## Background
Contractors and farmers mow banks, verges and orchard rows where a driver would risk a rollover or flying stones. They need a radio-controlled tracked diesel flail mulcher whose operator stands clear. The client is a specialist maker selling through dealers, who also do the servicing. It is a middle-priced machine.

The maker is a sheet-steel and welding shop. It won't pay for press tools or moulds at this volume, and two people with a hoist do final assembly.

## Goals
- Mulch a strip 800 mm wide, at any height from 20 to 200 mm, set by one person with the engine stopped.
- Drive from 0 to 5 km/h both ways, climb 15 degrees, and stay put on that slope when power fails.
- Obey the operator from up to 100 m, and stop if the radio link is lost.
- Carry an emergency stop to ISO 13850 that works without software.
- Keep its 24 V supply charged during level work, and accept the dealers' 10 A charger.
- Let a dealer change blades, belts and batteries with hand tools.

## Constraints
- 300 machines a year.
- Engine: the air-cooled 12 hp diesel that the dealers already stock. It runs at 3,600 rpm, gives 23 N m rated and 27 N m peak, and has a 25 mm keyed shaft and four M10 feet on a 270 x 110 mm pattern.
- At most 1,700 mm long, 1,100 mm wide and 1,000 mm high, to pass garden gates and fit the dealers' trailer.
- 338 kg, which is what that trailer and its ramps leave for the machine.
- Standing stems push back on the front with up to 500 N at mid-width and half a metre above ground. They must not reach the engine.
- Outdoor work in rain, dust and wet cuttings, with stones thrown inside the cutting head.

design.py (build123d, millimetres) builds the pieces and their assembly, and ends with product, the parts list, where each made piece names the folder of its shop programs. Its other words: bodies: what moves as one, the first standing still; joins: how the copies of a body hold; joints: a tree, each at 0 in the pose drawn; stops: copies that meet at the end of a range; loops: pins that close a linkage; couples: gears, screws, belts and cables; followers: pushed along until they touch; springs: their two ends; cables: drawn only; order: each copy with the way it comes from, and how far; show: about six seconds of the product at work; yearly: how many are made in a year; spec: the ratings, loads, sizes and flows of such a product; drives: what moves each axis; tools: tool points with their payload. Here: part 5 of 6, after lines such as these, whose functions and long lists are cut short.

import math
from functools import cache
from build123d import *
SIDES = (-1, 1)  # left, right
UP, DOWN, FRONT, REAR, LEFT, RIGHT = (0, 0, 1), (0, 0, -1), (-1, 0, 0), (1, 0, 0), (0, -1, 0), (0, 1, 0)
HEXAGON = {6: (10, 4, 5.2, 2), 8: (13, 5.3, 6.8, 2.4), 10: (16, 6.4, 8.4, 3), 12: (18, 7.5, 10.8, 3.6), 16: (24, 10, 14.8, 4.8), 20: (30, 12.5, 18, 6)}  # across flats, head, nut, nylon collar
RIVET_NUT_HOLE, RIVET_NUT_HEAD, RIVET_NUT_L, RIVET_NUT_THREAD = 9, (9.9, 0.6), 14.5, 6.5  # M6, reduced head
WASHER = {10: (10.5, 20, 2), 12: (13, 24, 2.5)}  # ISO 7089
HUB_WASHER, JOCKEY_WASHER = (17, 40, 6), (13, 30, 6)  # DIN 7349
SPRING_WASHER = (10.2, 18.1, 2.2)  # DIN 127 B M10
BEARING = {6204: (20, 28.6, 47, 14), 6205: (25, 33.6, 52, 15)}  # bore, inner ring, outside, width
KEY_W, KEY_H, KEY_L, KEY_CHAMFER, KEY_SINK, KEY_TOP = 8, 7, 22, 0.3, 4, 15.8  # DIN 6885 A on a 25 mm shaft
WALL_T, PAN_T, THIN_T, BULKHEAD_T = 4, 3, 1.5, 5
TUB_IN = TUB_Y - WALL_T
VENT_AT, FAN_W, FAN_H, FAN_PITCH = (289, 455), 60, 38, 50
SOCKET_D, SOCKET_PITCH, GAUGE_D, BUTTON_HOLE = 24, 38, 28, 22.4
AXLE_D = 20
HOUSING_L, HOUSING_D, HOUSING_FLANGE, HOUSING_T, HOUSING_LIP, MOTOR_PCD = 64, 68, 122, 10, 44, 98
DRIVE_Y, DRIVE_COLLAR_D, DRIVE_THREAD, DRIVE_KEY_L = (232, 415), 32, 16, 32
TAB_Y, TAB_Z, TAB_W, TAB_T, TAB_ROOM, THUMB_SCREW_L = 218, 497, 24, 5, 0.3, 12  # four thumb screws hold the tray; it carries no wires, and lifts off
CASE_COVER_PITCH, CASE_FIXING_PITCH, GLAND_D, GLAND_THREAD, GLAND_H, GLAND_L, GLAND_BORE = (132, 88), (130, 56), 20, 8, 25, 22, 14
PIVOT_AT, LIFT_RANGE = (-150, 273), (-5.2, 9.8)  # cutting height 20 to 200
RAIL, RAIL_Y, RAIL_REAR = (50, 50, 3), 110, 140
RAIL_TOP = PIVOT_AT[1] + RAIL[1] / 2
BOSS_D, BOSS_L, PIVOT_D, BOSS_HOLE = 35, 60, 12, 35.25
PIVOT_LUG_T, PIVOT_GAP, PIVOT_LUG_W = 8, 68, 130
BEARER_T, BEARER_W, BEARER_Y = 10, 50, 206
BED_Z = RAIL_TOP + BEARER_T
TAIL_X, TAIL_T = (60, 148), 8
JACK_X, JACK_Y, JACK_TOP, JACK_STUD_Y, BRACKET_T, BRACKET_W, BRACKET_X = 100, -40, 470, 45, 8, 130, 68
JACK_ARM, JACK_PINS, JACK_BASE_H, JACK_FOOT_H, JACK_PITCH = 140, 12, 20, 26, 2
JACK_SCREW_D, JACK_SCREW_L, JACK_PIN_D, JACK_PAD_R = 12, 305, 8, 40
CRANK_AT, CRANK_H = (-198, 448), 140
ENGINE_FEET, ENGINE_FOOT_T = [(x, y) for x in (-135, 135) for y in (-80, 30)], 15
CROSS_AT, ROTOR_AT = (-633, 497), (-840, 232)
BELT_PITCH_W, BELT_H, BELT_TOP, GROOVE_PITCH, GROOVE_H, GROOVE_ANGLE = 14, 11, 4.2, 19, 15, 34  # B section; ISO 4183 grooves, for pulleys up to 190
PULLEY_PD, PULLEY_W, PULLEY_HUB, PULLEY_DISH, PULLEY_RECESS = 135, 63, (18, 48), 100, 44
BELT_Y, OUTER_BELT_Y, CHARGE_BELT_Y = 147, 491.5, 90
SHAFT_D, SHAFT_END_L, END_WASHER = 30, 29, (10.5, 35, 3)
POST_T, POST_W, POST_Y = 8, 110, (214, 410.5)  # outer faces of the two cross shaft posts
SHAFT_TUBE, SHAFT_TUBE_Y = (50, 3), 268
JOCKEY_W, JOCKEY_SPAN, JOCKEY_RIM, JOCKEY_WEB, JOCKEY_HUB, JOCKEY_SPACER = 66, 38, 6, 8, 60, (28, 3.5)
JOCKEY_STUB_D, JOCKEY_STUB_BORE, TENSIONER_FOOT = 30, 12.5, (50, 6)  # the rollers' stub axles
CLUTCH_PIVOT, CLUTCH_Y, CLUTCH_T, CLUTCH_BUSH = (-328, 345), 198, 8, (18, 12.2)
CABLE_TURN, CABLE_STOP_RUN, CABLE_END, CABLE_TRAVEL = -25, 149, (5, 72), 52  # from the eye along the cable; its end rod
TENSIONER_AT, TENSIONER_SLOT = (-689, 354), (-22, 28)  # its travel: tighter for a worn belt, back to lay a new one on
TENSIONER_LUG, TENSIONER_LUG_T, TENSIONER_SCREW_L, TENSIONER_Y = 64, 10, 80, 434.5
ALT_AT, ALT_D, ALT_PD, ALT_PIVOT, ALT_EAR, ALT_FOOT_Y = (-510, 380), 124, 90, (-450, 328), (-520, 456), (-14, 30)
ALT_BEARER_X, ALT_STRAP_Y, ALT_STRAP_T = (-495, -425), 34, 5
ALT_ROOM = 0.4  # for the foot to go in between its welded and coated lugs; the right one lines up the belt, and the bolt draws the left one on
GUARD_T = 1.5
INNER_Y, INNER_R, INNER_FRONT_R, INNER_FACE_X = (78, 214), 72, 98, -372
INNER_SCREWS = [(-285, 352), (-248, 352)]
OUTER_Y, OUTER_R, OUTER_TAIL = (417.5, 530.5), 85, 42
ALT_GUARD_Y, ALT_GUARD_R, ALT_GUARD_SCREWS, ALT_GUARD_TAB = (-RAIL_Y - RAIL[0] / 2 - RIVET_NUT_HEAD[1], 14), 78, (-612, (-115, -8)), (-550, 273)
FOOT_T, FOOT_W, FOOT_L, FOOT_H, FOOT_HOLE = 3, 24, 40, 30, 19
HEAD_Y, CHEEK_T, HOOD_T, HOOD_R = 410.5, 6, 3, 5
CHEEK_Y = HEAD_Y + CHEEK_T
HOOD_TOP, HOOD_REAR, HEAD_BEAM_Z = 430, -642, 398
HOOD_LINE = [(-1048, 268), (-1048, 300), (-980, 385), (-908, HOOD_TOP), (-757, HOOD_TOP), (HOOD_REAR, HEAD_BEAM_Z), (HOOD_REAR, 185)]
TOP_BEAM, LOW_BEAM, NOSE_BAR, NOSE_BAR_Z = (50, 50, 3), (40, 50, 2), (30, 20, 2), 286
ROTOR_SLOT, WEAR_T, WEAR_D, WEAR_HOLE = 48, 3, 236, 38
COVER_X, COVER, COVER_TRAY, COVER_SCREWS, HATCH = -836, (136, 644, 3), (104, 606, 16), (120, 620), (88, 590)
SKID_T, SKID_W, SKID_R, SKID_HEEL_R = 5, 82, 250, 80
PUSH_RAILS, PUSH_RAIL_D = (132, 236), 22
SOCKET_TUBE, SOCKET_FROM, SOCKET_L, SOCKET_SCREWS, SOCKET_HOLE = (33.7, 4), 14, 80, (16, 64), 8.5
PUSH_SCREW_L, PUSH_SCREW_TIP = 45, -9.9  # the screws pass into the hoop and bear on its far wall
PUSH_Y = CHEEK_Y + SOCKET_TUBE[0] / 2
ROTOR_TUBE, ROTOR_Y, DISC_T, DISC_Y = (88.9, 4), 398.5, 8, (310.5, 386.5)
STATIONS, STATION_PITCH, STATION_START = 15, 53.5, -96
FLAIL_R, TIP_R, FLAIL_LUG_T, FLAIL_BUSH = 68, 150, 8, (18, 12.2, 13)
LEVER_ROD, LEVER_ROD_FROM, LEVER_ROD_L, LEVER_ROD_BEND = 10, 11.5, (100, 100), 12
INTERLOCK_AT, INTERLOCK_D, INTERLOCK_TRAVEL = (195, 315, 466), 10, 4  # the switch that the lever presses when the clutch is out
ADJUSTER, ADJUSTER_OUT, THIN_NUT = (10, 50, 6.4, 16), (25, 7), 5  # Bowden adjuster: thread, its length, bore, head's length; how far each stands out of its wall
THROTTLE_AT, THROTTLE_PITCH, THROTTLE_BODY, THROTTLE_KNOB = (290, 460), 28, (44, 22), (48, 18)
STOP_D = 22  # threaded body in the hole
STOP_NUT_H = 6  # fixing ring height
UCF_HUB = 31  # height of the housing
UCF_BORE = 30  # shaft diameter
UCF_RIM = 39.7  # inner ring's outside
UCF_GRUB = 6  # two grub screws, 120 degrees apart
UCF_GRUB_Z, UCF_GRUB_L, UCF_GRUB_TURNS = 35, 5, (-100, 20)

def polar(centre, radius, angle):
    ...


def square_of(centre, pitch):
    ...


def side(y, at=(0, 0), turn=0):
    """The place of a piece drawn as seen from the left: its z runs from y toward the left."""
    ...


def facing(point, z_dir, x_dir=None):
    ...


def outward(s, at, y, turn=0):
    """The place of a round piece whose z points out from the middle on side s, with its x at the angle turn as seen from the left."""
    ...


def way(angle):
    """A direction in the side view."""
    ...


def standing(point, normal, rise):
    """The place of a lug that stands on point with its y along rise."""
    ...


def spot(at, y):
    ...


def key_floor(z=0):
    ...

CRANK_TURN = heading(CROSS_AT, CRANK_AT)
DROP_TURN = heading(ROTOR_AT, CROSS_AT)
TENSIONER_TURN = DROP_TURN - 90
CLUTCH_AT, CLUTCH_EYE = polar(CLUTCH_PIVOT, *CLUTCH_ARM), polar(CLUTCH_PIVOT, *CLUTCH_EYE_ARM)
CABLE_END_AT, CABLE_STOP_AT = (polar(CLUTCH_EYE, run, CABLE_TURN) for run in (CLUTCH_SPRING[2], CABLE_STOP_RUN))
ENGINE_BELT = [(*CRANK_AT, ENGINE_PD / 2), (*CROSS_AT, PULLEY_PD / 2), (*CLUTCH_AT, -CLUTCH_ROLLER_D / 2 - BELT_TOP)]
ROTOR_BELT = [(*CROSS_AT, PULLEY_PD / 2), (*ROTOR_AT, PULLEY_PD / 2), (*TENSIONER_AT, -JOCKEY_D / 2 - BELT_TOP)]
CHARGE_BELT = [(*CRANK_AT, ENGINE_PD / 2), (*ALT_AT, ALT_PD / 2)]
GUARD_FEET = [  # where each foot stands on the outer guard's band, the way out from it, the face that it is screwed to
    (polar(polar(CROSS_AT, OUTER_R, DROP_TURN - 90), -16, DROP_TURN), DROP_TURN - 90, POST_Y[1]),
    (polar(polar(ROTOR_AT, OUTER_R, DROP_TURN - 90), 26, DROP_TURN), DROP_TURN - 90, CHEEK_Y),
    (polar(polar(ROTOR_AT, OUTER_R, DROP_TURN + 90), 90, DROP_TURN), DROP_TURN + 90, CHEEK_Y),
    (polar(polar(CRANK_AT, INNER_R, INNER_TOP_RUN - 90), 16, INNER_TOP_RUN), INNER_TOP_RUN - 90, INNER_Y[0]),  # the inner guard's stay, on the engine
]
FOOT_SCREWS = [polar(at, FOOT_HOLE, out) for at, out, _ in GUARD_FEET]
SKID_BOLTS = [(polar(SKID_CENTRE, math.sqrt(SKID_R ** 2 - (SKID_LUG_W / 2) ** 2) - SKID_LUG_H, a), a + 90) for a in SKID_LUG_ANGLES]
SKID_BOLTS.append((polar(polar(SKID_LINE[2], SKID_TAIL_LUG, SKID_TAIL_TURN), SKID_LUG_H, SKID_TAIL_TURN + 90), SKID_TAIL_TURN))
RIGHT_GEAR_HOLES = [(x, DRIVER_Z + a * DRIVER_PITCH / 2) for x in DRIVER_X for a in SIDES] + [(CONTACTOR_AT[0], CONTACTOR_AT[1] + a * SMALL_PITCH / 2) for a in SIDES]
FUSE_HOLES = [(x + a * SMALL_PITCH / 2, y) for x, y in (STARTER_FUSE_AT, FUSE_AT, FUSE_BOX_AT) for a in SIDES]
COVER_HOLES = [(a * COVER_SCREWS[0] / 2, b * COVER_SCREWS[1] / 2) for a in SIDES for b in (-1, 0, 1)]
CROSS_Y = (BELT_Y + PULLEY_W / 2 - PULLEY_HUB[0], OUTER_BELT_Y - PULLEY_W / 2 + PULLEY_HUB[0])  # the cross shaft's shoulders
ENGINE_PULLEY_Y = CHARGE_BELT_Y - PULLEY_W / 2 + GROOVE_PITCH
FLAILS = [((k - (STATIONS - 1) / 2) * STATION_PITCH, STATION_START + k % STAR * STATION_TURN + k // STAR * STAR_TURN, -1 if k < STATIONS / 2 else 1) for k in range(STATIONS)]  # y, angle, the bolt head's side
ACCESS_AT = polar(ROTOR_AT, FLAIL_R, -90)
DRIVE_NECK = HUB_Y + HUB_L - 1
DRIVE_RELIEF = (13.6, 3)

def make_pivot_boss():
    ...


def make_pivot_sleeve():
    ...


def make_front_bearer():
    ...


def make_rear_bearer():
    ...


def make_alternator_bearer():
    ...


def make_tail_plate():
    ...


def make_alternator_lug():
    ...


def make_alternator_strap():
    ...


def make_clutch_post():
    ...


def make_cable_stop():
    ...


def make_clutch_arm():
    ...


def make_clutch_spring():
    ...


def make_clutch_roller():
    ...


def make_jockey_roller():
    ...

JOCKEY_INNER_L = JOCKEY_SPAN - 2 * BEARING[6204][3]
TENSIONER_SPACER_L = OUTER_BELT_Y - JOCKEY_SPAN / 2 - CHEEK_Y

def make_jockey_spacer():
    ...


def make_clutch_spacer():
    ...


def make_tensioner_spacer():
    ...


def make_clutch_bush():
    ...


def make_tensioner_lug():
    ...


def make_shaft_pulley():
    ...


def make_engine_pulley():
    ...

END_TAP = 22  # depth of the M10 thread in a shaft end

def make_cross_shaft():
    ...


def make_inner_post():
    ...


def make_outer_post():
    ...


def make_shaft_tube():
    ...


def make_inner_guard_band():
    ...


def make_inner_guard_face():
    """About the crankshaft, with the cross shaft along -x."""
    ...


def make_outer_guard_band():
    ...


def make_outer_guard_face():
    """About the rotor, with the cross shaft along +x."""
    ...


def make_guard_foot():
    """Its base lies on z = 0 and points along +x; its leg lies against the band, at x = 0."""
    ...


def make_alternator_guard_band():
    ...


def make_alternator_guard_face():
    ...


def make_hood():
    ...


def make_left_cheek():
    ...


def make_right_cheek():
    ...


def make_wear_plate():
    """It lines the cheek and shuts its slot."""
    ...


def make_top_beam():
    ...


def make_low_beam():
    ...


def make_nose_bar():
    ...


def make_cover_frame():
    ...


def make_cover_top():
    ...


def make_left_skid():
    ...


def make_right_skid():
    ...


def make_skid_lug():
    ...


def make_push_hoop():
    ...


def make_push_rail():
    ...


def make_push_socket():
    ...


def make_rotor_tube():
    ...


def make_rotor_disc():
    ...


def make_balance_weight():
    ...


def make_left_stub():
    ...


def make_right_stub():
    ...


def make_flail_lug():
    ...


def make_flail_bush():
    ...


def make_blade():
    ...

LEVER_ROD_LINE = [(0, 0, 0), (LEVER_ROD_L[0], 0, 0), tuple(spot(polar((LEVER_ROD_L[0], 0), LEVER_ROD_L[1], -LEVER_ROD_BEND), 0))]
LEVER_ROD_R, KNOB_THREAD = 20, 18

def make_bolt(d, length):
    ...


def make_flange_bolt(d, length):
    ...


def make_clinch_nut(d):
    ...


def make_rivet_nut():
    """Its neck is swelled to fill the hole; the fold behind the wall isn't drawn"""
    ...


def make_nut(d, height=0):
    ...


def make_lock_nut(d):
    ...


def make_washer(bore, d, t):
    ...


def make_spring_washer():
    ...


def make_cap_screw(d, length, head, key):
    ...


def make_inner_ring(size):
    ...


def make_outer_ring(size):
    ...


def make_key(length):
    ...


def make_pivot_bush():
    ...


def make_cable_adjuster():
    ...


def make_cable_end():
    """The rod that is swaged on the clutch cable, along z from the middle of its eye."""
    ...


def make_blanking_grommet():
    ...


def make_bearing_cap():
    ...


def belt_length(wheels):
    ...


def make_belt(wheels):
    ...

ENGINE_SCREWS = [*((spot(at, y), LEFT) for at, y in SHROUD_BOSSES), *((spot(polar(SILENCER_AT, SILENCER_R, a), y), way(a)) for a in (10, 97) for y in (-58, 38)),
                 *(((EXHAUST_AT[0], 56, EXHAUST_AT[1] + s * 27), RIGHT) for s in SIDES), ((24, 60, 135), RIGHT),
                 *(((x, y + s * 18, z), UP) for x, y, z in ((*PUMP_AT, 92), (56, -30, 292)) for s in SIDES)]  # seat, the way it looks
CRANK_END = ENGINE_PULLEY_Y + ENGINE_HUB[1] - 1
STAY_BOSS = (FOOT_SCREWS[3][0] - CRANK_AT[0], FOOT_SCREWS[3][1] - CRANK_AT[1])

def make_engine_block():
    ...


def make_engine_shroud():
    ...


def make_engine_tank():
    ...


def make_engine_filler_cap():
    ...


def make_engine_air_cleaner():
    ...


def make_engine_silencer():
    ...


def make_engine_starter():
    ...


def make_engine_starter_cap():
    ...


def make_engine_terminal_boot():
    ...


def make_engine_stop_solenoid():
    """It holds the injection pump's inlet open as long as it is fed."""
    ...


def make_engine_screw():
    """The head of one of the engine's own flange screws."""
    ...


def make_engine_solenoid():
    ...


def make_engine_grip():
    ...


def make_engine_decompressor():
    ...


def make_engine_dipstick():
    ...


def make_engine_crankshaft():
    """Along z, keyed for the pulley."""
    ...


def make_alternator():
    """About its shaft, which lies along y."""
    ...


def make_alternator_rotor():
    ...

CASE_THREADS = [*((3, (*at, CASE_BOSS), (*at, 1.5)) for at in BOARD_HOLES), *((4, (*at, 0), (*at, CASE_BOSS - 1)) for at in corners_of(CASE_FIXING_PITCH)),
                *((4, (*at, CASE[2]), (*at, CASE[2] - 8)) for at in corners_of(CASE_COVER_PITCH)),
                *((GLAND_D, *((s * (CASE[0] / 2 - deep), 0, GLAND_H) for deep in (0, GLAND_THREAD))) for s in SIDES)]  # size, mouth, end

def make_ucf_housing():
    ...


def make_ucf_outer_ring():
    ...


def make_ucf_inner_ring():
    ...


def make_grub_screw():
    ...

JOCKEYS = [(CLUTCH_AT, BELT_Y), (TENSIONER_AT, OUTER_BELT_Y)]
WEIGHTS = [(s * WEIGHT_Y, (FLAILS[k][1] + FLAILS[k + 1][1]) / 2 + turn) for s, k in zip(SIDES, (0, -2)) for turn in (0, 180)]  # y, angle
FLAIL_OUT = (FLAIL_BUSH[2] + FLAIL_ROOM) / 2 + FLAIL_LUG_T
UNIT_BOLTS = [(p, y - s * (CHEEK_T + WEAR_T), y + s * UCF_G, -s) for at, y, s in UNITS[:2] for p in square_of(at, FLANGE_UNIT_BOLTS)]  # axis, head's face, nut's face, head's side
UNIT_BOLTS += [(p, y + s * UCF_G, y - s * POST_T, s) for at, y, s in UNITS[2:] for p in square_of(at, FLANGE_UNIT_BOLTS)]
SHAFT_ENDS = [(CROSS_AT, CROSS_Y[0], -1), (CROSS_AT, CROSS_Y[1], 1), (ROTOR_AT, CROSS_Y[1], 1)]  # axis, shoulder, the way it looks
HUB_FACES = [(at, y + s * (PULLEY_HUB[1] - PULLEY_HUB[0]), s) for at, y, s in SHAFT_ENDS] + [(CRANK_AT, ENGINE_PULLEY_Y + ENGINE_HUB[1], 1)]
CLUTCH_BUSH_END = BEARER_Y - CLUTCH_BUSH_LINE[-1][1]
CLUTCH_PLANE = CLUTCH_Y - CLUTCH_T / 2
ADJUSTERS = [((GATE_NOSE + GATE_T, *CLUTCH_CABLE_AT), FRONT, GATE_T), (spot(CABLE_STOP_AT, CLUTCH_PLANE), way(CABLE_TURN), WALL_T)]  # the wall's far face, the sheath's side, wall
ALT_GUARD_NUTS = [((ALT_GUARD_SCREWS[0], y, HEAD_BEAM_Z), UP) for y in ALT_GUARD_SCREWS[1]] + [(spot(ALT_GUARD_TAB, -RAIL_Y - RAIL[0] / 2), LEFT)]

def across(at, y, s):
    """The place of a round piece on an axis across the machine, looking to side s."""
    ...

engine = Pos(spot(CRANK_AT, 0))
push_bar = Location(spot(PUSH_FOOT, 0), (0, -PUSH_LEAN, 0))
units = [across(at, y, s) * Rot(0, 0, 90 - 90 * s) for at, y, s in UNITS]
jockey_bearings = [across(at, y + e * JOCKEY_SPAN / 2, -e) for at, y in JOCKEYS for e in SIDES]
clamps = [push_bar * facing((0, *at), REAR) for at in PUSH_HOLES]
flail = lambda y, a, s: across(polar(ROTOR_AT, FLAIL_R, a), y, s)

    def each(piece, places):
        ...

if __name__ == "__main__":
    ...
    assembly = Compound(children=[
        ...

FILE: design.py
        *each(make_pivot_boss(), [side(s * RAIL_Y, PIVOT_AT) for s in SIDES]),  # Pivot boss

        *each(make_pivot_bush(), [across(PIVOT_AT, s * RAIL_Y + e * BOSS_L / 2, e) for s in SIDES for e in SIDES]),  # Pivot bush
        *each(make_pivot_sleeve(), [side(s * RAIL_Y, PIVOT_AT) for s in SIDES]),  # Pivot sleeve
        *each(make_bolt(PIVOT_D, 110), [outward(s, PIVOT_AT, RAIL_Y + PIVOT_GAP / 2 + PIVOT_LUG_T) for s in SIDES]),  # Pivot bolt
        *each(make_lock_nut(PIVOT_D), [across(PIVOT_AT, s * (RAIL_Y - PIVOT_GAP / 2 - PIVOT_LUG_T), -s) for s in SIDES]),  # Pivot nut
        Pos(CRANK_AT[0] + ENGINE_FEET[0][0], 0, RAIL_TOP) * make_front_bearer(),  # Front bearer
        Pos(CRANK_AT[0] + ENGINE_FEET[2][0], 0, RAIL_TOP) * make_rear_bearer(),  # Rear bearer
        Pos(sum(ALT_BEARER_X) / 2, 0, RAIL_TOP) * make_alternator_bearer(),  # Alternator bearer
        Pos(sum(TAIL_X) / 2, 0, RAIL_TOP) * make_tail_plate(),  # Tail plate
        *each(make_alternator_lug(), [side(y, ALT_PIVOT) for y in (ALT_FOOT_Y[0] - ALT_ROOM, ALT_FOOT_Y[1] + POST_T)]),  # Alternator lug
        side(ALT_STRAP_Y + ALT_STRAP_T) * make_alternator_strap(),  # Alternator strap
        side(BEARER_Y + CLUTCH_T) * make_clutch_post(),  # Clutch post
        standing(spot(CABLE_STOP_AT, BEARER_Y), way(CABLE_TURN), LEFT) * make_cable_stop(),  # Cable stop
        *each(make_cable_adjuster(), [facing(at, out) * Pos(0, 0, t + run) for (at, out, t), run in zip(ADJUSTERS, ADJUSTER_OUT)]),  # Cable adjuster
        *each(make_nut(ADJUSTER[0], THIN_NUT), [facing(at, out) * Pos(0, 0, z) for at, out, t in ADJUSTERS for z in (t, -THIN_NUT)]),  # Adjuster nut
        facing(spot(CABLE_END_AT, CLUTCH_PLANE), way(CABLE_TURN)) * make_cable_end(),  # Cable end
        facing(spot(CLUTCH_EYE, CLUTCH_PLANE), way(CABLE_TURN)) * make_clutch_spring(),  # Clutch spring

        engine * make_engine_block(),  # Engine block
        engine * make_engine_shroud(),  # Engine shroud
        engine * make_engine_tank(),  # Engine tank
        engine * make_engine_filler_cap(),  # Engine filler cap
        engine * make_engine_air_cleaner(),  # Engine air cleaner
        engine * make_engine_silencer(),  # Engine silencer
        engine * make_engine_starter(),  # Engine starter
        engine * make_engine_starter_cap(),  # Engine starter cap
        engine * make_engine_solenoid(),  # Engine solenoid
        engine * make_engine_terminal_boot(),  # Engine terminal boot
        engine * make_engine_stop_solenoid(),  # Engine stop solenoid
        *each(make_engine_screw(), [engine * facing(at, out) for at, out in ENGINE_SCREWS]),  # Engine screw
        engine * make_engine_grip(),  # Engine grip
        engine * make_engine_decompressor(),  # Engine decompressor
        engine * make_engine_dipstick(),  # Engine dipstick
        across(CRANK_AT, 0, 1) * make_engine_crankshaft(),  # Engine crankshaft
        *each(make_flange_bolt(10, 25), [Pos(CRANK_AT[0] + x, y, BED_Z + ENGINE_FOOT_T) for x, y in ENGINE_FEET]),  # Engine bolt
        Pos(spot(ALT_AT, 0)) * make_alternator(),  # Alternator
        across(ALT_AT, 0, 1) * make_alternator_rotor(),  # Alternator rotor
        across(ALT_PIVOT, ALT_FOOT_Y[1] + POST_T, 1) * make_bolt(10, 75),  # Alternator bolt
        across(ALT_PIVOT, ALT_FOOT_Y[0] - ALT_ROOM - POST_T, -1) * make_lock_nut(10),  # Alternator nut
        across(ALT_EAR, ALT_STRAP_Y + ALT_STRAP_T, 1) * make_flange_bolt(8, 16),  # Alternator screw

        across(CROSS_AT, sum(CROSS_Y) / 2, 1) * make_cross_shaft(),  # Cross shaft
        *each(make_ucf_housing(), units),  # Flange bearing housing
        *each(make_ucf_outer_ring(), units),  # Flange bearing outer ring
        *each(make_ucf_inner_ring(), units),  # Flange bearing inner ring
        *each(make_grub_screw(), [place * Rot(0, 0, turn) * facing((UCF_BORE / 2 + UCF_GRUB_L, 0, UCF_GRUB_Z), REAR) for place in units for turn in UCF_GRUB_TURNS]),  # Grub screw
        *each(make_bolt(10, 40), [across(at, head, s) for at, head, _, s in UNIT_BOLTS]),  # Bearing bolt
        *each(make_washer(*WASHER[10]), [across(at, nut, -s) for at, _, nut, s in UNIT_BOLTS]),  # Bearing washer
        *each(make_lock_nut(10), [across(at, nut - s * WASHER[10][2], -s) for at, _, nut, s in UNIT_BOLTS]),  # Bearing nut
        outward(-1, ROTOR_AT, CHEEK_Y + UCF_HUB) * make_bearing_cap(),  # Bearing cap
        *each(make_shaft_pulley(), [across(at, y - s * PULLEY_HUB[0], s) for at, y, s in SHAFT_ENDS]),  # Shaft pulley
        across(CRANK_AT, ENGINE_PULLEY_Y, 1) * make_engine_pulley(),  # Engine pulley
        *each(make_key(KEY_L), [across(at, y, s) * key_floor(SHAFT_END_L / 2) for at, y, s in SHAFT_ENDS] + [across(CRANK_AT, CRANK_END - 20, 1) * key_floor()]),  # Pulley key
        *each(make_washer(*END_WASHER), [across(at, y, s) for at, y, s in HUB_FACES]),  # Pulley washer
        *each(make_spring_washer(), [across(at, y + s * END_WASHER[2], s) for at, y, s in HUB_FACES]),  # Spring washer
        *each(make_bolt(10, 20), [across(at, y + s * (END_WASHER[2] + SPRING_WASHER[2]), s) for at, y, s in HUB_FACES]),  # Pulley screw
        *each(make_belt(ENGINE_BELT), [side(BELT_Y + k * GROOVE_PITCH) for k in (-1, 0, 1)]),  # Engine belt
        *each(make_belt(ROTOR_BELT), [side(OUTER_BELT_Y + k * GROOVE_PITCH) for k in (-1, 0, 1)]),  # Rotor belt
        side(CHARGE_BELT_Y) * make_belt(CHARGE_BELT),  # Alternator belt
        side(BELT_Y, CLUTCH_AT) * make_clutch_roller(),  # Clutch roller
        side(OUTER_BELT_Y, TENSIONER_AT) * make_jockey_roller(),  # Jockey roller
        *each(make_outer_ring(6204), jockey_bearings),  # Jockey bearing outer ring
        *each(make_inner_ring(6204), jockey_bearings),  # Jockey bearing inner ring
        *each(make_jockey_spacer(), [side(y + JOCKEY_INNER_L / 2, at) for at, y in JOCKEYS]),  # Jockey spacer
        *each(make_washer(*JOCKEY_WASHER), [across(at, y + s * JOCKEY_SPAN / 2, s) for (at, y), s in zip(JOCKEYS, SIDES)]),  # Jockey washer
        *each(make_lock_nut(12), [side(y - JOCKEY_WASHER[2], at) for at, y in ((CLUTCH_AT, BELT_Y - JOCKEY_SPAN / 2), (TENSIONER_AT, HEAD_Y))]),  # Jockey nut
        side(CLUTCH_Y) * make_clutch_arm(),  # Clutch arm
        side(BELT_Y + JOCKEY_SPAN / 2, CLUTCH_AT) * make_clutch_spacer(),  # Clutch spacer
        across(CLUTCH_AT, CLUTCH_Y, 1) * make_bolt(12, 100),  # Clutch axle
        side(BEARER_Y, CLUTCH_PIVOT) * make_clutch_bush(),  # Clutch bush
        side(CLUTCH_BUSH_END, CLUTCH_PIVOT) * make_washer(*WASHER[12]),  # Clutch washer
        side(CLUTCH_BUSH_END - WASHER[12][2], CLUTCH_PIVOT) * make_bolt(12, 45),  # Clutch bolt
        across(CLUTCH_PIVOT, BEARER_Y + CLUTCH_T, 1) * make_lock_nut(12),  # Clutch nut
        across(TENSIONER_AT, CHEEK_Y + TENSIONER_SPACER_L, 1) * make_tensioner_spacer(),  # Tensioner spacer
        side(HEAD_Y, TENSIONER_AT) * make_washer(*JOCKEY_WASHER),  # Tensioner washer
        across(TENSIONER_AT, OUTER_BELT_Y + JOCKEY_SPAN / 2 + JOCKEY_WASHER[2], 1) * make_bolt(12, 130),  # Tensioner axle
        standing(spot(polar(TENSIONER_AT, TENSIONER_LUG - TENSIONER_LUG_T, TENSIONER_TURN), CHEEK_Y), way(TENSIONER_TURN), RIGHT) * make_tensioner_lug(),  # Tensioner lug
        facing(spot(polar(TENSIONER_AT, JOCKEY_STUB_D / 2 + TENSIONER_SCREW_L, TENSIONER_TURN), TENSIONER_Y), way(TENSIONER_TURN)) * make_bolt(10, TENSIONER_SCREW_L),  # Tensioner screw
        facing(spot(polar(TENSIONER_AT, TENSIONER_LUG, TENSIONER_TURN), TENSIONER_Y), way(TENSIONER_TURN)) * make_nut(10),  # Tensioner nut

        side(INNER_Y[1]) * make_inner_guard_band(),  # Inner guard band
        side(INNER_Y[1] + GUARD_T, CRANK_AT, CRANK_TURN) * make_inner_guard_face(),  # Inner guard face
        side(OUTER_Y[1]) * make_outer_guard_band(),  # Outer guard band
        side(OUTER_Y[1] + GUARD_T, ROTOR_AT, DROP_TURN) * make_outer_guard_face(),  # Outer guard face
        *each(make_guard_foot(), [outward(1, at, y, out) for at, out, y in GUARD_FEET]),  # Guard foot
        *each(make_flange_bolt(6, 12), [across(at, y + FOOT_T, 1) for at, (_, _, y) in zip(FOOT_SCREWS, GUARD_FEET)] + [across(at, INNER_Y[1] + GUARD_T, 1) for at in INNER_SCREWS]),  # Guard screw
        side(ALT_GUARD_Y[1]) * make_alternator_guard_band(),  # Alternator guard band
        side(ALT_GUARD_Y[0]) * make_alternator_guard_face(),  # Alternator guard face
        *each(make_rivet_nut(), [facing(at, out) for at, out in ALT_GUARD_NUTS]),  # Rivet nut
        *each(make_flange_bolt(6, 16), [facing(at, out) * Pos(0, 0, RIVET_NUT_HEAD[1] + GUARD_T) for at, out in ALT_GUARD_NUTS]),  # Alternator guard screw

        Pos() * make_hood(),  # Hood
        side(-HEAD_Y) * make_left_cheek(),  # Left cheek
        side(CHEEK_Y) * make_right_cheek(),  # Right cheek
        *each(make_wear_plate(), [side(WEAR_T - HEAD_Y), side(HEAD_Y)]),  # Wear plate
        *each(make_blanking_grommet(), [outward(s, ACCESS_AT, HEAD_Y - WEAR_T) for s in SIDES]),  # Blanking grommet
        side(0, (HOOD_REAR + TOP_BEAM[0] / 2, HEAD_BEAM_Z - TOP_BEAM[1] / 2)) * make_top_beam(),  # Top beam
        side(0, (HOOD_REAR + LOW_BEAM[0] / 2, RAIL_TOP + LOW_BEAM[1] / 2)) * make_low_beam(),  # Low beam
        side(0, (HOOD_LINE[0][0] - NOSE_BAR[0] / 2, NOSE_BAR_Z)) * make_nose_bar(),  # Nose bar
        side(POST_Y[0] + POST_T) * make_inner_post(),  # Inner post
        side(POST_Y[1]) * make_outer_post(),  # Outer post
        across(CROSS_AT, SHAFT_TUBE_Y, 1) * make_shaft_tube(),  # Shaft tube
        Pos(COVER_X, 0, HOOD_TOP) * make_cover_frame(),  # Cover frame
        Pos(COVER_X, 0, HOOD_TOP + COVER[2]) * make_cover_top(),  # Cover top
        *each(make_cap_screw(6, 10, 10, 5), [Pos(COVER_X + x, y, HOOD_TOP + COVER[2]) for x, y in COVER_HOLES]),  # Cover screw
        *each(make_clinch_nut(6), [facing((COVER_X + x, y, HOOD_TOP - HOOD_T), DOWN) for x, y in COVER_HOLES]),  # Cover nut
        Pos(0, -CHEEK_Y - SKID_T / 2, 0) * make_left_skid(),  # Left skid
        Pos(0, CHEEK_Y + SKID_T / 2, 0) * make_right_skid(),  # Right skid
        *each(make_skid_lug(), [side(s * (CHEEK_Y + SKID_T / 2), at, turn) for s in SIDES for at, turn in SKID_BOLTS]),  # Skid lug
        *each(make_bolt(10, 30), [across(at, s * HEAD_Y, -s) for s in SIDES for at, _ in SKID_BOLTS]),  # Skid bolt
        *each(make_washer(*WASHER[10]), [outward(s, at, CHEEK_Y + SKID_T) for s in SIDES for at, _ in SKID_BOLTS]),  # Skid washer
        *each(make_lock_nut(10), [outward(s, at, CHEEK_Y + SKID_T + WASHER[10][2]) for s in SIDES for at, _ in SKID_BOLTS]),  # Skid nut
        push_bar * make_push_hoop(),  # Push hoop
        *each(make_push_rail(), [push_bar * Location((0, 0, z), (0, 0, 90)) for z in PUSH_RAILS]),  # Push rail
        *each(make_push_socket(), [push_bar * Pos(0, s * PUSH_Y, SOCKET_FROM) for s in SIDES]),  # Push socket
        *each(make_nut(8), [place * Pos(0, 0, SOCKET_TUBE[0] / 2) for place in clamps]),  # Socket nut
        *each(make_bolt(8, PUSH_SCREW_L), [place * Pos(0, 0, PUSH_SCREW_TIP + PUSH_SCREW_L) for place in clamps]),  # Push bar screw
        *each(make_nut(8), [place * Pos(0, 0, SOCKET_TUBE[0] / 2 + HEXAGON[8][2]) for place in clamps]),  # Push bar nut

        across(ROTOR_AT, -ROTOR_Y, 1) * make_rotor_tube(),  # Rotor tube
        *each(make_rotor_disc(), [outward(s, ROTOR_AT, y) for s in SIDES for y in DISC_Y]),  # Rotor disc
        outward(-1, ROTOR_AT, 0) * make_left_stub(),  # Left stub
        outward(1, ROTOR_AT, 0) * make_right_stub(),  # Right stub
        *each(make_balance_weight(), [side(y, ROTOR_AT, a) for y, a in WEIGHTS]),  # Balance weight
        *each(make_flail_lug(), [side(y + e * (FLAIL_OUT - FLAIL_LUG_T / 2), ROTOR_AT, a) for y, a, _ in FLAILS for e in SIDES]),  # Flail lug
        *each(make_flail_bush(), [flail(*station) for station in FLAILS]),  # Flail bush
        *each(make_blade(), [facing(spot(polar(ROTOR_AT, FLAIL_R, a), y + e * 0.1), (0, e, 0), way(a)) for y, a, _ in FLAILS for e in SIDES]),  # Blade
        *each(make_bolt(12, 45), [flail(y + s * FLAIL_OUT, a, s) for y, a, s in FLAILS]),  # Flail bolt
        *each(make_lock_nut(12), [flail(y - s * FLAIL_OUT, a, -s) for y, a, s in FLAILS]),  # Flail nut
    ])


# ---- The product ----
RED, GREY, BLACK, CRIMSON, ZINC = "#d8141e paint", "#3a4148 paint", "#18191b paint", "#b01e3c paint", "#c9a94e zinc steel"
S235, S355, DC01, C45, IRON = "mild steel S235", "structural steel S355", "steel DC01", "steel C45", "cast iron"
SIDE_NAMES = ("left", "right")


def made(material, finish, *names):
    return {name: {"folder": name.lower().replace(" ", "_"), "material": material, "finish": finish} for name in names}


def standard(finish, sizes):
    return {name: {"bought": size, "finish": finish} for name, size in sizes.items()}


def unit(sold_as, parts):
    """parts: {name: (material, finish, grams)}"""
    return {name: {"bought": sold_as, "material": material, "finish": finish, "grams": grams} for name, (material, finish, grams) in parts.items()}


def thread(male, d, a, b, pitch=0):
    return {"male": male, "d": d, "pitch": pitch or {3: 0.5, 4: 0.7, 6: 1, 8: 1.25, 10: 1.5, 12: 1.75, 16: 2, 20: 2.5}[d], "from": list(a), "to": list(b)}


def axial(male, d, z0, z1, pitch=0):
    return thread(male, d, (0, 0, z0), (0, 0, z1), pitch)


def v_belt(name, wheels, kind="cogged V-belt BX"):
    """The stock length that lies round wheels. It is drawn as the grooves shape it, and without cogs"""
    inches = round((belt_length(wheels) - 43) / 25.4)
    length = round(25.4 * inches + 43)
    return unit(f"{kind}{inches}, 17 x 11, pitch length {length}", {name: ("rubber", "black rubber", round(0.185 * length))})


def flange_bolts(d, length, grams, finish, *names):
    sold_as = f"hex flange bolt M{d} x {length}, class 8.8, zinc plated, serrated, DIN 6921"
    return {name: {"bought": sold_as, "material": "steel, class 8.8", "finish": finish, "grams": grams, "threads": [axial(True, d, 0, -length)]} for name in names}


def sealed_bearings(size, grams, *places):
    bore, _, d, width = BEARING[size]
    return unit(f"ball bearing {size}-2RS, {bore} x {d} x {width}, rubber seals, greased for life",
                {f"{place} bearing {ring} ring": ("bearing steel 100Cr6", "steel", mass) for place in places for ring, mass in zip(("inner", "outer"), grams)})


def shank_bolt(name, d, length, threaded, grams):
    sold_as = f"hex bolt M{d} x {length} with plain shank, class 8.8, zinc plated, ISO 4014"
    return {name: {"bought": sold_as, "material": "steel, class 8.8", "finish": ZINC, "grams": grams, "threads": [axial(True, d, threaded - length, -length)]}}


pieces = {
    **made(S235, RED, "Tub pan", "Left tub side", "Right tub side", "Bulkhead", "Fender", "Cross tube", "Gusset", "Rear lug", "Belly plate", "Pivot foot", "Pivot lug",
           "Track beam", "Beam lug", "Idler fork", "Fork lug", "Battery shelf", "Battery stop", "Tray tab", "Lever gate", "Switch tab", "Throttle bracket", "Left gear plate", "Right gear plate",
           "Cradle rail", "Pivot boss", "Front bearer", "Rear bearer", "Alternator bearer", "Tail plate", "Alternator lug", "Alternator strap", "Clutch post", "Cable stop",
           "Clutch arm", "Tensioner lug", "Hood", "Left cheek", "Right cheek", "Top beam", "Low beam", "Nose bar", "Inner post", "Outer post", "Shaft tube", "Push socket",
           "Left skid", "Right skid", "Skid lug"),
    **made(S355, RED, "Jack bracket"),
    **made(DC01, RED, "Tray", "Lid"),
    **made(S235, GREY, "Cage hoop", "Cage rail", "Push hoop", "Push rail", "Inner guard band", "Inner guard face", "Outer guard band", "Outer guard face", "Guard foot",
           "Alternator guard band", "Alternator guard face", "Cover frame"),
    **made(DC01, GREY, "Cover top"),
    **made(S235, BLACK, "Wear plate", "Rotor disc", "Balance weight", "Battery strap"),
    **made(S355, BLACK, "Rotor tube", "Left stub", "Right stub", "Flail lug"),
    **made(S235, "zinc steel", "Roller spacer", "Idler spacer", "Axle spacer", "Jockey spacer", "Clutch spacer", "Tensioner spacer", "Clutch bush", "Lever sleeve", "Lever hub", "Handle"),
    **made(S355, "zinc steel", "Lever arm", "Lever ear", "Lever rod"),
    **made(C45, GREY, "Sprocket"),
    **made(C45, "blackened steel", "Sprocket hub", "Drive axle", "Cross shaft", "Flail bush", "Pivot sleeve"),
    **made("alloy steel 42CrMo4", BLACK, "Blade"),
    **made(IRON, BLACK, "Roller", "Idler", "Engine pulley", "Clutch roller", "Jockey roller"),
    **made(IRON, RED, "Shaft pulley", "Axle housing"),
    **made("stainless steel 304", "stainless steel", "Lever spring"),
    **made("spring steel", "zinc steel", "Clutch spring"),
    **made("FR4", "green plastic", "Control board"),
    **standard(ZINC, {
        "Tension bolt": "ISO4017 M12x160", "Tension nut": "ISO4032 M12", "Axle nut": "ISO7040 M20", "Gate bolt": "ISO4017 M8x20", "Gate nut": "ISO7040 M8",
        "Adjuster nut": "ISO4035 M10", "Lever washer": "ISO7089 M10", "Lever nut": "ISO7040 M10", "Throttle nut": "ISO7040 M6", "Jack stud nut": "ISO7040 M8",
        "Pivot nut": "ISO7040 M12", "Alternator bolt": "ISO4017 M10x75", "Alternator nut": "ISO7040 M10",
        "Bearing bolt": "ISO4017 M10x40", "Bearing washer": "ISO7089 M10", "Bearing nut": "ISO7040 M10", "Pulley screw": "ISO4017 M10x20",
        "Jockey nut": "ISO7040 M12", "Clutch axle": "ISO4017 M12x100", "Clutch washer": "ISO7089 M12", "Clutch bolt": "ISO4017 M12x45", "Clutch nut": "ISO7040 M12",
        "Tensioner axle": "ISO4017 M12x130", "Tensioner screw": "ISO4017 M10x80", "Tensioner nut": "ISO4032 M10",
        "Skid bolt": "ISO4017 M10x30", "Skid washer": "ISO7089 M10", "Skid nut": "ISO7040 M10",
        "Push bar screw": "ISO4017 M8x45", "Push bar nut": "ISO4032 M8", "Flail bolt": "ISO4017 M12x45", "Flail nut": "ISO7040 M12"}),
    **standard(RED, {"Socket nut": "ISO4032 M8"}),
    **flange_bolts(10, 25, 30, ZINC, "Motor bolt", "Engine bolt"), **flange_bolts(10, 20, 28, ZINC, "Sprocket bolt"), **flange_bolts(8, 16, 16, ZINC, "Alternator screw"),
    **flange_bolts(10, 16, 26, ZINC, "Pivot foot bolt"), **flange_bolts(10, 60, 48, ZINC, "Lever bolt"),
    **flange_bolts(6, 16, 8.2, ZINC, "Alternator guard screw"), **flange_bolts(6, 12, 7.5, "zinc steel", "Guard screw", "Shelf screw", "Gear plate screw", "Clip screw"),
    **shank_bolt("Axle bolt", AXLE_D, 140, 52, 400), **shank_bolt("Pivot bolt", PIVOT_D, 110, 30, 112),
    # Pan head, cap and grub screws are set with thread locker
    **standard("zinc steel", {
        "Shelf nut": "CLINCH M6", "Gear plate nut": "CLINCH M6", "Cover nut": "CLINCH M6", "Mounting nut": "CLINCH M4", "Mounting screw": "ISO7045 M4x8", "Stud": "STUD M6x20", "Stud nut": "ISO7040 M6",
        "Case screw": "ISO7045 M4x8", "Board screw": "ISO7045 M3x6", "Plate rivet": "RIVET 2.5x4",
        "Hinge rivet": "RIVET 2.5x2.5", "Latch rivet": "RIVET 2.5x2.3", "Handle screw": "ISO7045 M4x8", "Fan screw": "ISO7045 M4x12"}),
    **standard("blackened steel", {"Cover screw": "ISO4762 M6x10", "Spring pilot": "ISO4762 M6x12", "Socket screw": "ISO7045 M4x8", "Grub screw": "ISO4026 M6x5"}),
    **sealed_bearings(6205, (40, 90), "Wheel", "Axle"), **sealed_bearings(6204, (32, 74), "Jockey"),
    **unit("parallel key DIN6885 A 8 x 7 x 22, steel C45", {"Pulley key": (C45, "steel", 9)}),
    **unit("parallel key DIN6885 A 8 x 7 x 32, steel C45", {"Axle key": (C45, "steel", 13)}),
    **unit("blind rivet nut M6, reduced head, sheet 0.5-3, steel", {"Rivet nut": ("zinc steel", "zinc steel", 3.4)}),
    **unit("P-clip 8 mm, band 15 wide, rubber-lined steel, M6", {"Clip band": ("zinc steel", "zinc steel", 8.6), "Clip liner": ("rubber", "black rubber", 1.3)}),
    **unit("self-adhesive EPDM foam strip 30 x 3, 300 long", {"Strap pad": ("EPDM foam", "black rubber", 4)}),
    **unit("castle nut DIN935 M16, zinc-plated steel", {"Castle nut": ("steel", ZINC, 38)}),
    **unit("opened split pin ISO1234 4 x 32, zinc-plated steel", {"Split pin": ("mild steel", "zinc steel", 3.6)}),
    **unit("heavy washer DIN7349 17 x 40 x 6, zinc-plated steel", {"Hub washer": ("steel", ZINC, 48)}),
    **unit("heavy washer DIN7349 13 x 30 x 6, zinc-plated steel", {"Jockey washer": ("steel", ZINC, 27), "Tensioner washer": ("steel", ZINC, 27)}),
    **unit("heavy washer 10.5 x 35 x 3, zinc-plated steel", {"Pulley washer": ("steel", ZINC, 21)}),
    **unit("spring lock washer M10, DIN 127 B, 10.2 x 18.1 x 2.2", {"Spring washer": ("spring steel", ZINC, 2.5)}),
    **unit("Bowden cable adjuster M10 x 50 for a 6 mm sheath, zinc-plated steel", {"Cable adjuster": ("steel", ZINC, 32)}),
    **unit("swaged eye terminal 5 x 72 for 2.5 mm wire rope, zinc-plated steel", {"Cable end": ("steel", "zinc steel", 11)}),
    **unit("flanged sintered bush 20 x 26 x 20, flange 32 x 3", {"Pivot bush": ("sintered bronze", "bronze", 34)}),
    **unit("four-bolt flange bearing UCF206 with two M6 grub screws, shaft 30", {
        "Flange bearing housing": (IRON, BLACK, 790), "Flange bearing outer ring": ("bearing steel 100Cr6", "steel", 170), "Flange bearing inner ring": ("bearing steel 100Cr6", "steel", 140)}),
    **unit("closed end cap for bearing unit 206", {"Bearing cap": ("PP", "black plastic", 28)}),
    **unit("rubber track 150 x 60 x 36, steel cords and cores", {"Track": ("rubber", "black rubber", 9800)}),
    **v_belt("Engine belt", ENGINE_BELT), **v_belt("Rotor belt", ROTOR_BELT, "wrapped V-belt B"), **v_belt("Alternator belt", CHARGE_BELT),
    **unit("brushless planetary gear motor 24 V 1200 W, 25:1, 140 rpm, 70 N m, spring brake, hollow shaft 25", {
        "Track motor": ("cast aluminium", BLACK, 9200), "Track motor output": ("steel", "steel", 350)}),
    **unit("diesel engine 192F, 499 cc, 12 hp at 3600 rpm, 5.5 L tank, recoil and 24 V electric start, 24 V energise-to-run stop solenoid, shaft 25", {
        "Engine block": ("cast aluminium", "aluminium", 34000), "Engine shroud": ("steel", CRIMSON, 2600), "Engine tank": ("steel", CRIMSON, 2000),
        "Engine filler cap": ("PP", "black plastic", 60), "Engine air cleaner": ("steel", BLACK, 1300), "Engine silencer": ("steel", BLACK, 3200),
        "Engine starter": ("steel", BLACK, 2350), "Engine starter cap": ("cast aluminium", "aluminium", 150), "Engine solenoid": ("steel", "zinc steel", 500),
        "Engine terminal boot": ("PVC", "red plastic", 6), "Engine stop solenoid": ("steel", BLACK, 110), "Engine screw": ("steel", "zinc steel", 5), "Engine grip": ("PP", "black plastic", 40),
        "Engine decompressor": ("steel", RED, 40), "Engine dipstick": ("PA6", "yellow plastic", 20), "Engine crankshaft": ("forged steel", "steel", 1700)}),

    **unit("alternator 28 V 70 A 2 kW with rectifier and self-exciting regulator, B pulley 90", {"Alternator": ("cast aluminium", "aluminium", 4600), "Alternator rotor": ("steel", "zinc steel", 900)}),
    **unit("scissor jack 1 t, 100 to 290 mm, Tr12 x 2 greased screw on a thrust ball bearing, with studs and hook crank", {
        "Jack base": ("steel", BLACK, 280), "Jack upper arm": ("steel", BLACK, 245), "Jack lower arm": ("steel", BLACK, 235), "Jack saddle": ("steel", BLACK, 130),
        "Jack pad": ("PA6", "yellow plastic", 20), "Jack nut": ("steel", "blackened steel", 50), "Jack collar": ("steel", "blackened steel", 50), "Jack screw": ("steel", "blackened steel", 330)}),
    **unit("split ring 25, spring steel, nickel plated", {"Split ring": ("spring steel", "chrome", 3)}),
    **unit("swivel snap hook 60 with sprung sliding gate, opening 13, nickel plated", {"Snap hook": ("zinc", "chrome", 13), "Snap hook gate": ("zinc", "chrome", 1)}),
    **unit("sealed lead battery 12 V 45 Ah, 197 x 165 x 170", {"Battery": ("ABS", "black plastic", 13000)}),
    **unit("potted brushless motor driver 24 V, 60 A rated, 120 A peak, IP66, Hall inputs, brake output", {"Motor driver": ("aluminium", "aluminium", 420)}),
    **unit("sealed DC contactor 24 V coil, 200 A, with stud boots", {"Contactor": ("PA6", "black plastic", 300)}),
    **unit("bolt-down fuse 150 A 32 V in covered holder", {"Main fuse": ("PA6", "black plastic", 70)}),
    **unit("bolt-down fuse 250 A 32 V in covered holder", {"Starter fuse": ("PA6", "black plastic", 70)}),
    **unit("sealed fuse and relay box 32 V, with negative bus, 3 A, 10 A and 20 A blade fuses and a 24 V 40 A relay", {
        "Fuse box": ("PA6", "black plastic", 55), "Start relay": ("PA6", "black plastic", 30)}),
    **unit("case 144 x 100 x 37, IP66, with threaded inserts and two M20 x 1.5 entries", {"Board case": ("ABS", "grey plastic", 105)}),
    **unit("cover 144 x 100 with gasket, IP66", {"Case cover": ("ABS", "grey plastic", 45)}),
    **unit("cable gland M20 x 1.5, IP68, with a seal for six leads of 3 to 4 mm", {"Cable gland": ("PA6", "black plastic", 8)}),
    **unit("knurled thumb screw M6 x 12, head 12 x 10, blackened steel", {"Tray screw": ("steel", "blackened steel", 11)}),
    **unit("blank rating plate 120 x 70 x 1, anodised aluminium, four holes", {"Rating plate": ("aluminium", "aluminium", 22)}),
    **unit("self-adhesive on-metal antenna 2.4 GHz, 50 x 20 x 6, with lead", {"Antenna": ("ABS", "black plastic", 12)}),
    **unit("waterproof radio receiver 2.4 GHz, 6 channels, 5 V, 500 m, fail-safe", {"Receiver": ("ABS", "black plastic", 20)}),
    **unit("panel charging socket 24 V 10 A with flap, 24 mm hole", {"Charging socket": ("PA6", "black plastic", 25)}),
    **unit("battery gauge 24 V, 28 mm hole", {"Charge gauge": ("ABS", "black plastic", 20), "Gauge nut": ("ABS", "black plastic", 3)}),
    **unit("mushroom emergency stop for a 22 mm hole in 4 mm panel, 30 mm head, twist release, 2 NC", {
        "Stop button body": ("PA6", "chrome", 14), "Stop button head": ("PC", "red plastic", 12), "Stop button nut": ("PA6", "black plastic", 2), "Stop button contacts": ("PA6", "black plastic", 28)}),
    **unit("ignition key switch 22 mm, 24 V 10 A, OFF - RUN - START, run contact stays made in START, spring return to RUN", {
        "Key switch head": ("PA6", "black plastic", 14), "Key switch lock": ("zinc", "black plastic", 20), "Key switch nut": ("PA6", "black plastic", 2), "Key switch contacts": ("PA6", "black plastic", 30)}),
    **unit("axial fan 60 x 60 x 38, 24 V 12 W, IP55, M4 inserts, blowing inward", {"Fan": ("PBT-GF30", "black plastic", 125)}),
    **unit("rubber grommet for a 40 mm hole, 40 x 32, 5 mm panel", {"Bulkhead grommet": ("rubber", "black rubber", 8)}),
    **unit("blanking grommet for a 26 mm hole, 3 mm panel", {"Blanking grommet": ("rubber", "black rubber", 3)}),
    **unit("stop hinge 56 x 34, opens 100 degrees, steel", {"Hinge fixed leaf": ("steel", RED, 18), "Hinge lid leaf": ("steel", RED, 9)}),
    **unit("toggle latch 40 x 15, short base, wire bail, zinc steel, 200 N", {
        "Latch base": ("zinc steel", "zinc steel", 1.6), "Latch lever": ("zinc steel", "zinc steel", 2.5), "Latch bail": ("zinc steel", "zinc steel", 1.1)}),
    **unit("catch plate 15 wide for a toggle latch, zinc steel, 250 N", {"Latch catch": ("zinc steel", "zinc steel", 1.2)}),
    **unit("slotted spring pin ISO 8752 4 x 18, heavy duty, 11.24 kN", {"Lever pin": ("spring steel", "blackened steel", 1.1)}),
    **unit("plunger switch M10 x 1, IP67, 1 NO 3 A, makes after 1 of its 4 mm", {
        "Clutch switch": ("PA6", "black plastic", 12), "Clutch switch plunger": ("stainless steel", "stainless steel", 2), "Clutch switch nut": ("steel", "zinc steel", 5)}),
    **unit("taper knob 28 x 46, M10", {"Lever knob": ("bakelite", "black plastic", 22)}),
    **unit("rotary friction throttle control with Bowden cable", {"Throttle body": ("PA6", "black plastic", 50), "Throttle knob": ("PA6", "black plastic", 25)}),
}
for name in ("Track", "Engine belt", "Rotor belt", "Alternator belt", "Bulkhead grommet", "Blanking grommet", "Clip liner", "Strap pad"):
    pieces[name]["flexible"] = True
pieces["Split pin"]["set"] = True
for name, threads in {
    "Flange bearing inner ring": [thread(False, UCF_GRUB, *((*polar((0, 0), d / 2, turn), UCF_GRUB_Z) for d in (UCF_RIM, UCF_BORE))) for turn in UCF_GRUB_TURNS],
    "Tensioner lug": [thread(False, 10, *((0, TENSIONER_Y - CHEEK_Y, z) for z in (0, TENSIONER_LUG_T)))],
    "Cable adjuster": [axial(True, ADJUSTER[0], -ADJUSTER[1], 0)],
    "Rivet nut": [axial(False, 6, RIVET_NUT_HEAD[1] - RIVET_NUT_L + RIVET_NUT_THREAD, RIVET_NUT_HEAD[1] - RIVET_NUT_L)],
    "Castle nut": [axial(False, DRIVE_THREAD, 0, 13)],
    "Drive axle": [axial(True, DRIVE_THREAD, DRIVE_Y[1], DRIVE_NECK + DRIVE_RELIEF[1])],
    "Track motor": [thread(False, 10, (*at, TUB_IN), (*at, TUB_IN - 14)) for at in (polar((0, 0), MOTOR_PCD / 2, 45 + 90 * k) for k in range(4))],
    "Engine crankshaft": [axial(False, 10, CRANK_END, CRANK_END - END_TAP)],
    "Engine block": [thread(False, 6, spot(STAY_BOSS, INNER_Y[0]), spot(STAY_BOSS, INNER_Y[0] - 20))],
    "Alternator": [thread(False, 8, *(spot((ALT_EAR[0] - ALT_AT[0], ALT_EAR[1] - ALT_AT[1]), ALT_STRAP_Y - deep) for deep in (0, 14)))],
    "Jack base": [thread(True, 8, (0, s * JACK_STUD_Y, 20), (0, s * JACK_STUD_Y, 0)) for s in SIDES],
    "Jack nut": [axial(False, JACK_SCREW_D, -9, 9, JACK_PITCH)],
    "Jack screw": [axial(True, JACK_SCREW_D, -JACK_SCREW_L, -20, JACK_PITCH)],
    "Charge gauge": [axial(True, GAUGE_D, -2, -20, 1.5)], "Gauge nut": [axial(False, GAUGE_D, 0, 6, 1.5)],
    "Stop button body": [axial(True, STOP_D, -13, -0.5, 1.5)], "Stop button nut": [axial(False, STOP_D, -WALL_T, -WALL_T - STOP_NUT_H, 1.5)],
    "Key switch head": [axial(True, 22, -2, -16, 1.5)], "Key switch nut": [axial(False, 22, -WALL_T, -WALL_T - 5, 1.5)],
    "Fan": [thread(False, 4, (*at, 0), (*at, FAN_H)) for at in square_of((0, 0), FAN_PITCH)],
    "Clutch switch": [axial(True, INTERLOCK_D, 11, 0, 1)], "Clutch switch nut": [axial(False, INTERLOCK_D, 0, THIN_NUT, 1)],
    "Tray screw": [axial(True, 6, 0, -THUMB_SCREW_L)], "Cable gland": [axial(True, GLAND_D, -GLAND_THREAD, 0, 1.5)],
    "Board case": [thread(False, d, a, b, 1.5 * (d == GLAND_D)) for d, a, b in CASE_THREADS],
    "Lever knob": [axial(False, LEVER_ROD, 0, KNOB_THREAD)],
    "Lever rod": [thread(True, LEVER_ROD, LEVER_ROD_LINE[-1], spot(polar((LEVER_ROD_L[0], 0), LEVER_ROD_L[1] - KNOB_THREAD - 2, -LEVER_ROD_BEND), 0))],
    "Throttle body": [thread(True, 6, (0, s * THROTTLE_PITCH / 2, -12), (0, s * THROTTLE_PITCH / 2, 0)) for s in SIDES],
}.items():
    pieces[name]["threads"] = threads


def some(name, count=1, first=1):
    return [f"{name}-{first + k}" for k in range(count)]


def one(*names, number=1):
    return [f"{name}-{number}" for name in names]


def lot(name, count, k):
    """The k-th lot of count copies."""
    return some(name, count, k * count + 1)


WHEEL_COPIES = some("Roller", 6) + some("Idler", 2)
WHEEL_NAMES = [f"{s} {place} roller" for s in SIDE_NAMES for place in ("front", "middle", "rear")] + [f"{s} idler" for s in SIDE_NAMES]
JOCKEY_COPIES = one("Clutch roller", "Jockey roller")
WHEEL_SPACERS = some("Roller spacer", 6) + some("Idler spacer", 2)
ENGINE_PARTS = one("Engine block", "Engine shroud", "Engine tank", "Engine filler cap", "Engine air cleaner", "Engine silencer", "Engine starter", "Engine solenoid",
                   "Engine starter cap", "Engine terminal boot", "Engine stop solenoid", "Engine grip", "Engine decompressor", "Engine dipstick") + some("Engine screw", len(ENGINE_SCREWS))
RIGHT_MOUNTS = len(RIGHT_GEAR_HOLES) + len(FUSE_HOLES)
JACK_PARTS = some("Jack upper arm", 2) + some("Jack lower arm", 2) + one("Jack base", "Jack saddle", "Jack pad", "Jack nut", "Jack collar", "Jack screw")


def pulley_set(number):
    return one("Pulley key", "Pulley washer", "Spring washer", "Pulley screw", number=number) + (one("Shaft pulley", number=number) if number <= len(SHAFT_ENDS) else one("Engine pulley"))


def jockey_core(number):
    return one("Jockey spacer", "Jockey washer", "Jockey nut", number=number) + lot("Jockey bearing inner ring", 2, number - 1)


bodies = {
    "chassis": [],
    "cradle": [
        *some("Cradle rail", 2), *some("Pivot boss", 2), *some("Pivot bush", 4), *some("Alternator lug", 2), *ENGINE_PARTS, *some("Engine bolt", 4),
        *one("Front bearer", "Rear bearer", "Alternator bearer", "Tail plate", "Alternator strap", "Clutch post", "Cable stop", "Alternator", "Alternator bolt", "Alternator nut",
             "Alternator screw", "Bearing cap", "Alternator belt", "Clutch bush", "Clutch washer", "Clutch bolt", "Clutch nut", "Tensioner spacer", "Tensioner washer", "Tensioner axle",
             "Tensioner lug", "Tensioner screw", "Tensioner nut", "Inner guard band", "Inner guard face", "Outer guard band", "Outer guard face", "Alternator guard band",
             "Alternator guard face", "Hood", "Left cheek", "Right cheek", "Top beam", "Low beam", "Nose bar", "Inner post", "Outer post", "Shaft tube", "Cover frame",
             "Cover top", "Left skid", "Right skid", "Push hoop"),
        *some("Flange bearing housing", 4), *some("Flange bearing outer ring", 4), *some("Bearing bolt", 16), *some("Bearing washer", 16), *some("Bearing nut", 16),
        *some("Engine belt", 3), *some("Rotor belt", 3), *jockey_core(2), *some("Guard foot", 4), *some("Guard screw", 6), *some("Alternator guard screw", 3),
        *some("Wear plate", 2), *some("Blanking grommet", 2), *some("Cover screw", 6), *some("Skid lug", 6), *some("Skid bolt", 6), *some("Skid washer", 6), *some("Skid nut", 6),
        "Cable adjuster-2", *lot("Adjuster nut", 2, 1), *some("Push rail", 2), *some("Push socket", 2), *some("Push bar screw", 4), *some("Push bar nut", 4),
        *some("Socket nut", 4), *some("Cover nut", 6), *some("Rivet nut", 3), *one("Clip band", "Clip liner", number=2), "Clip screw-1"],
    "crankshaft": ["Engine crankshaft-1", *pulley_set(4)],
    "alternator": ["Alternator rotor-1"],
    "cross shaft": ["Cross shaft-1", *pulley_set(1), *pulley_set(2), *some("Flange bearing inner ring", 2, 3), *lot("Grub screw", 4, 1)],
    "rotor": [*one("Rotor tube", "Left stub", "Right stub"), *some("Rotor disc", 4), *some("Balance weight", 4), *pulley_set(3), *some("Flange bearing inner ring", 2), *lot("Grub screw", 4, 0), *some("Flail lug", 2 * STATIONS),
              *(copy for name in ("Flail bush", "Flail bolt", "Flail nut") for copy in some(name, STATIONS))],
    **{f"blade {k + 1}": [copy] for k, copy in enumerate(some("Blade", 2 * STATIONS))},
    "clutch": [*one("Clutch arm", "Clutch spacer", "Clutch axle"), *jockey_core(1)],
    "cable end": one("Cable end"),
    "clutch jockey": ["Clutch roller-1", *lot("Jockey bearing outer ring", 2, 0)],
    "tensioner jockey": ["Jockey roller-1", *lot("Jockey bearing outer ring", 2, 1)],
    **{f"{s} sprocket": [*one("Track motor output", "Drive axle", "Sprocket hub", "Sprocket", "Hub washer", "Castle nut", "Split pin", number=k + 1),
                         *lot("Axle bearing inner ring", 2, k), *lot("Axle key", 2, k), *lot("Sprocket bolt", 4, k)] for k, s in enumerate(SIDE_NAMES)},
    **{name: [WHEEL_COPIES[k], *lot("Wheel bearing outer ring", 2, k)] for k, name in enumerate(WHEEL_NAMES)},
    "lid": [*one("Lid", "Handle"), *some("Handle screw", 2), *some("Hinge lid leaf", 2), *lot("Hinge rivet", 4, 1), *some("Latch catch", 2), *lot("Latch rivet", 4, 1)],
    **{f"{s} {body}": one(name, number=k + 1) for k, s in enumerate(SIDE_NAMES) for body, name in (
        ("latch", "Latch lever"), ("bail", "Latch bail"), ("upper jack arm", "Jack upper arm"), ("lower jack arm", "Jack lower arm"))},
    "jack saddle": one("Jack saddle", "Jack pad"), "jack nut": one("Jack nut"), "jack collar": one("Jack collar"), "jack screw": one("Jack screw"),
    "lever": [*one("Lever arm", "Lever hub", "Lever pin", "Spring pilot"), *some("Lever ear", 2)], "lever rod": one("Lever rod", "Lever knob"), "clutch switch": one("Clutch switch plunger"),
    "throttle": one("Throttle knob"), "stop button": one("Stop button head"), "key": one("Key switch lock"),
    "snap hook": one("Snap hook"), "snap gate": one("Snap hook gate"),
}
bodies["right upper jack arm"] += one("Split ring")


def joined(kind, base, *copies):
    return [[copy, base, kind] for copy in copies]


# MAG fillet welds; TIG on the top cover and the guards
joins = [
    *joined("weld", "Tub pan-1", *one("Left tub side", "Right tub side", "Bulkhead", "Jack bracket", "Belly plate"), *some("Cross tube", 2), *some("Gusset", 6), *some("Rear lug", 4),
            *some("Track beam", 2)),
    *joined("weld", "Bulkhead-1", *one("Left tub side", "Right tub side", "Jack bracket")),
    *(join for k, wall in enumerate(one("Left tub side", "Right tub side")) for join in (
        *joined("weld", wall, f"Fender-{k + 1}", *lot("Gusset", 3, k)),
        *joined("weld", f"Push socket-{k + 1}", *lot("Socket nut", 2, k)), *joined("weld", f"Cage hoop-{k + 1}", f"Fender-{k + 1}", *some("Cage rail", 2)),
        *joined("weld", f"Track beam-{k + 1}", f"Beam lug-{k + 1}", *some("Cross tube", 2)), *joined("weld", f"Idler fork-{k + 1}", f"Fork lug-{k + 1}"),
        *joined("weld", f"Pivot foot-{k + 1}", *lot("Pivot lug", 2, k)))),
    *joined("weld", "Tray-1", *some("Tray tab", 4)), *joined("weld", "Battery shelf-1", *some("Battery stop", 2)),
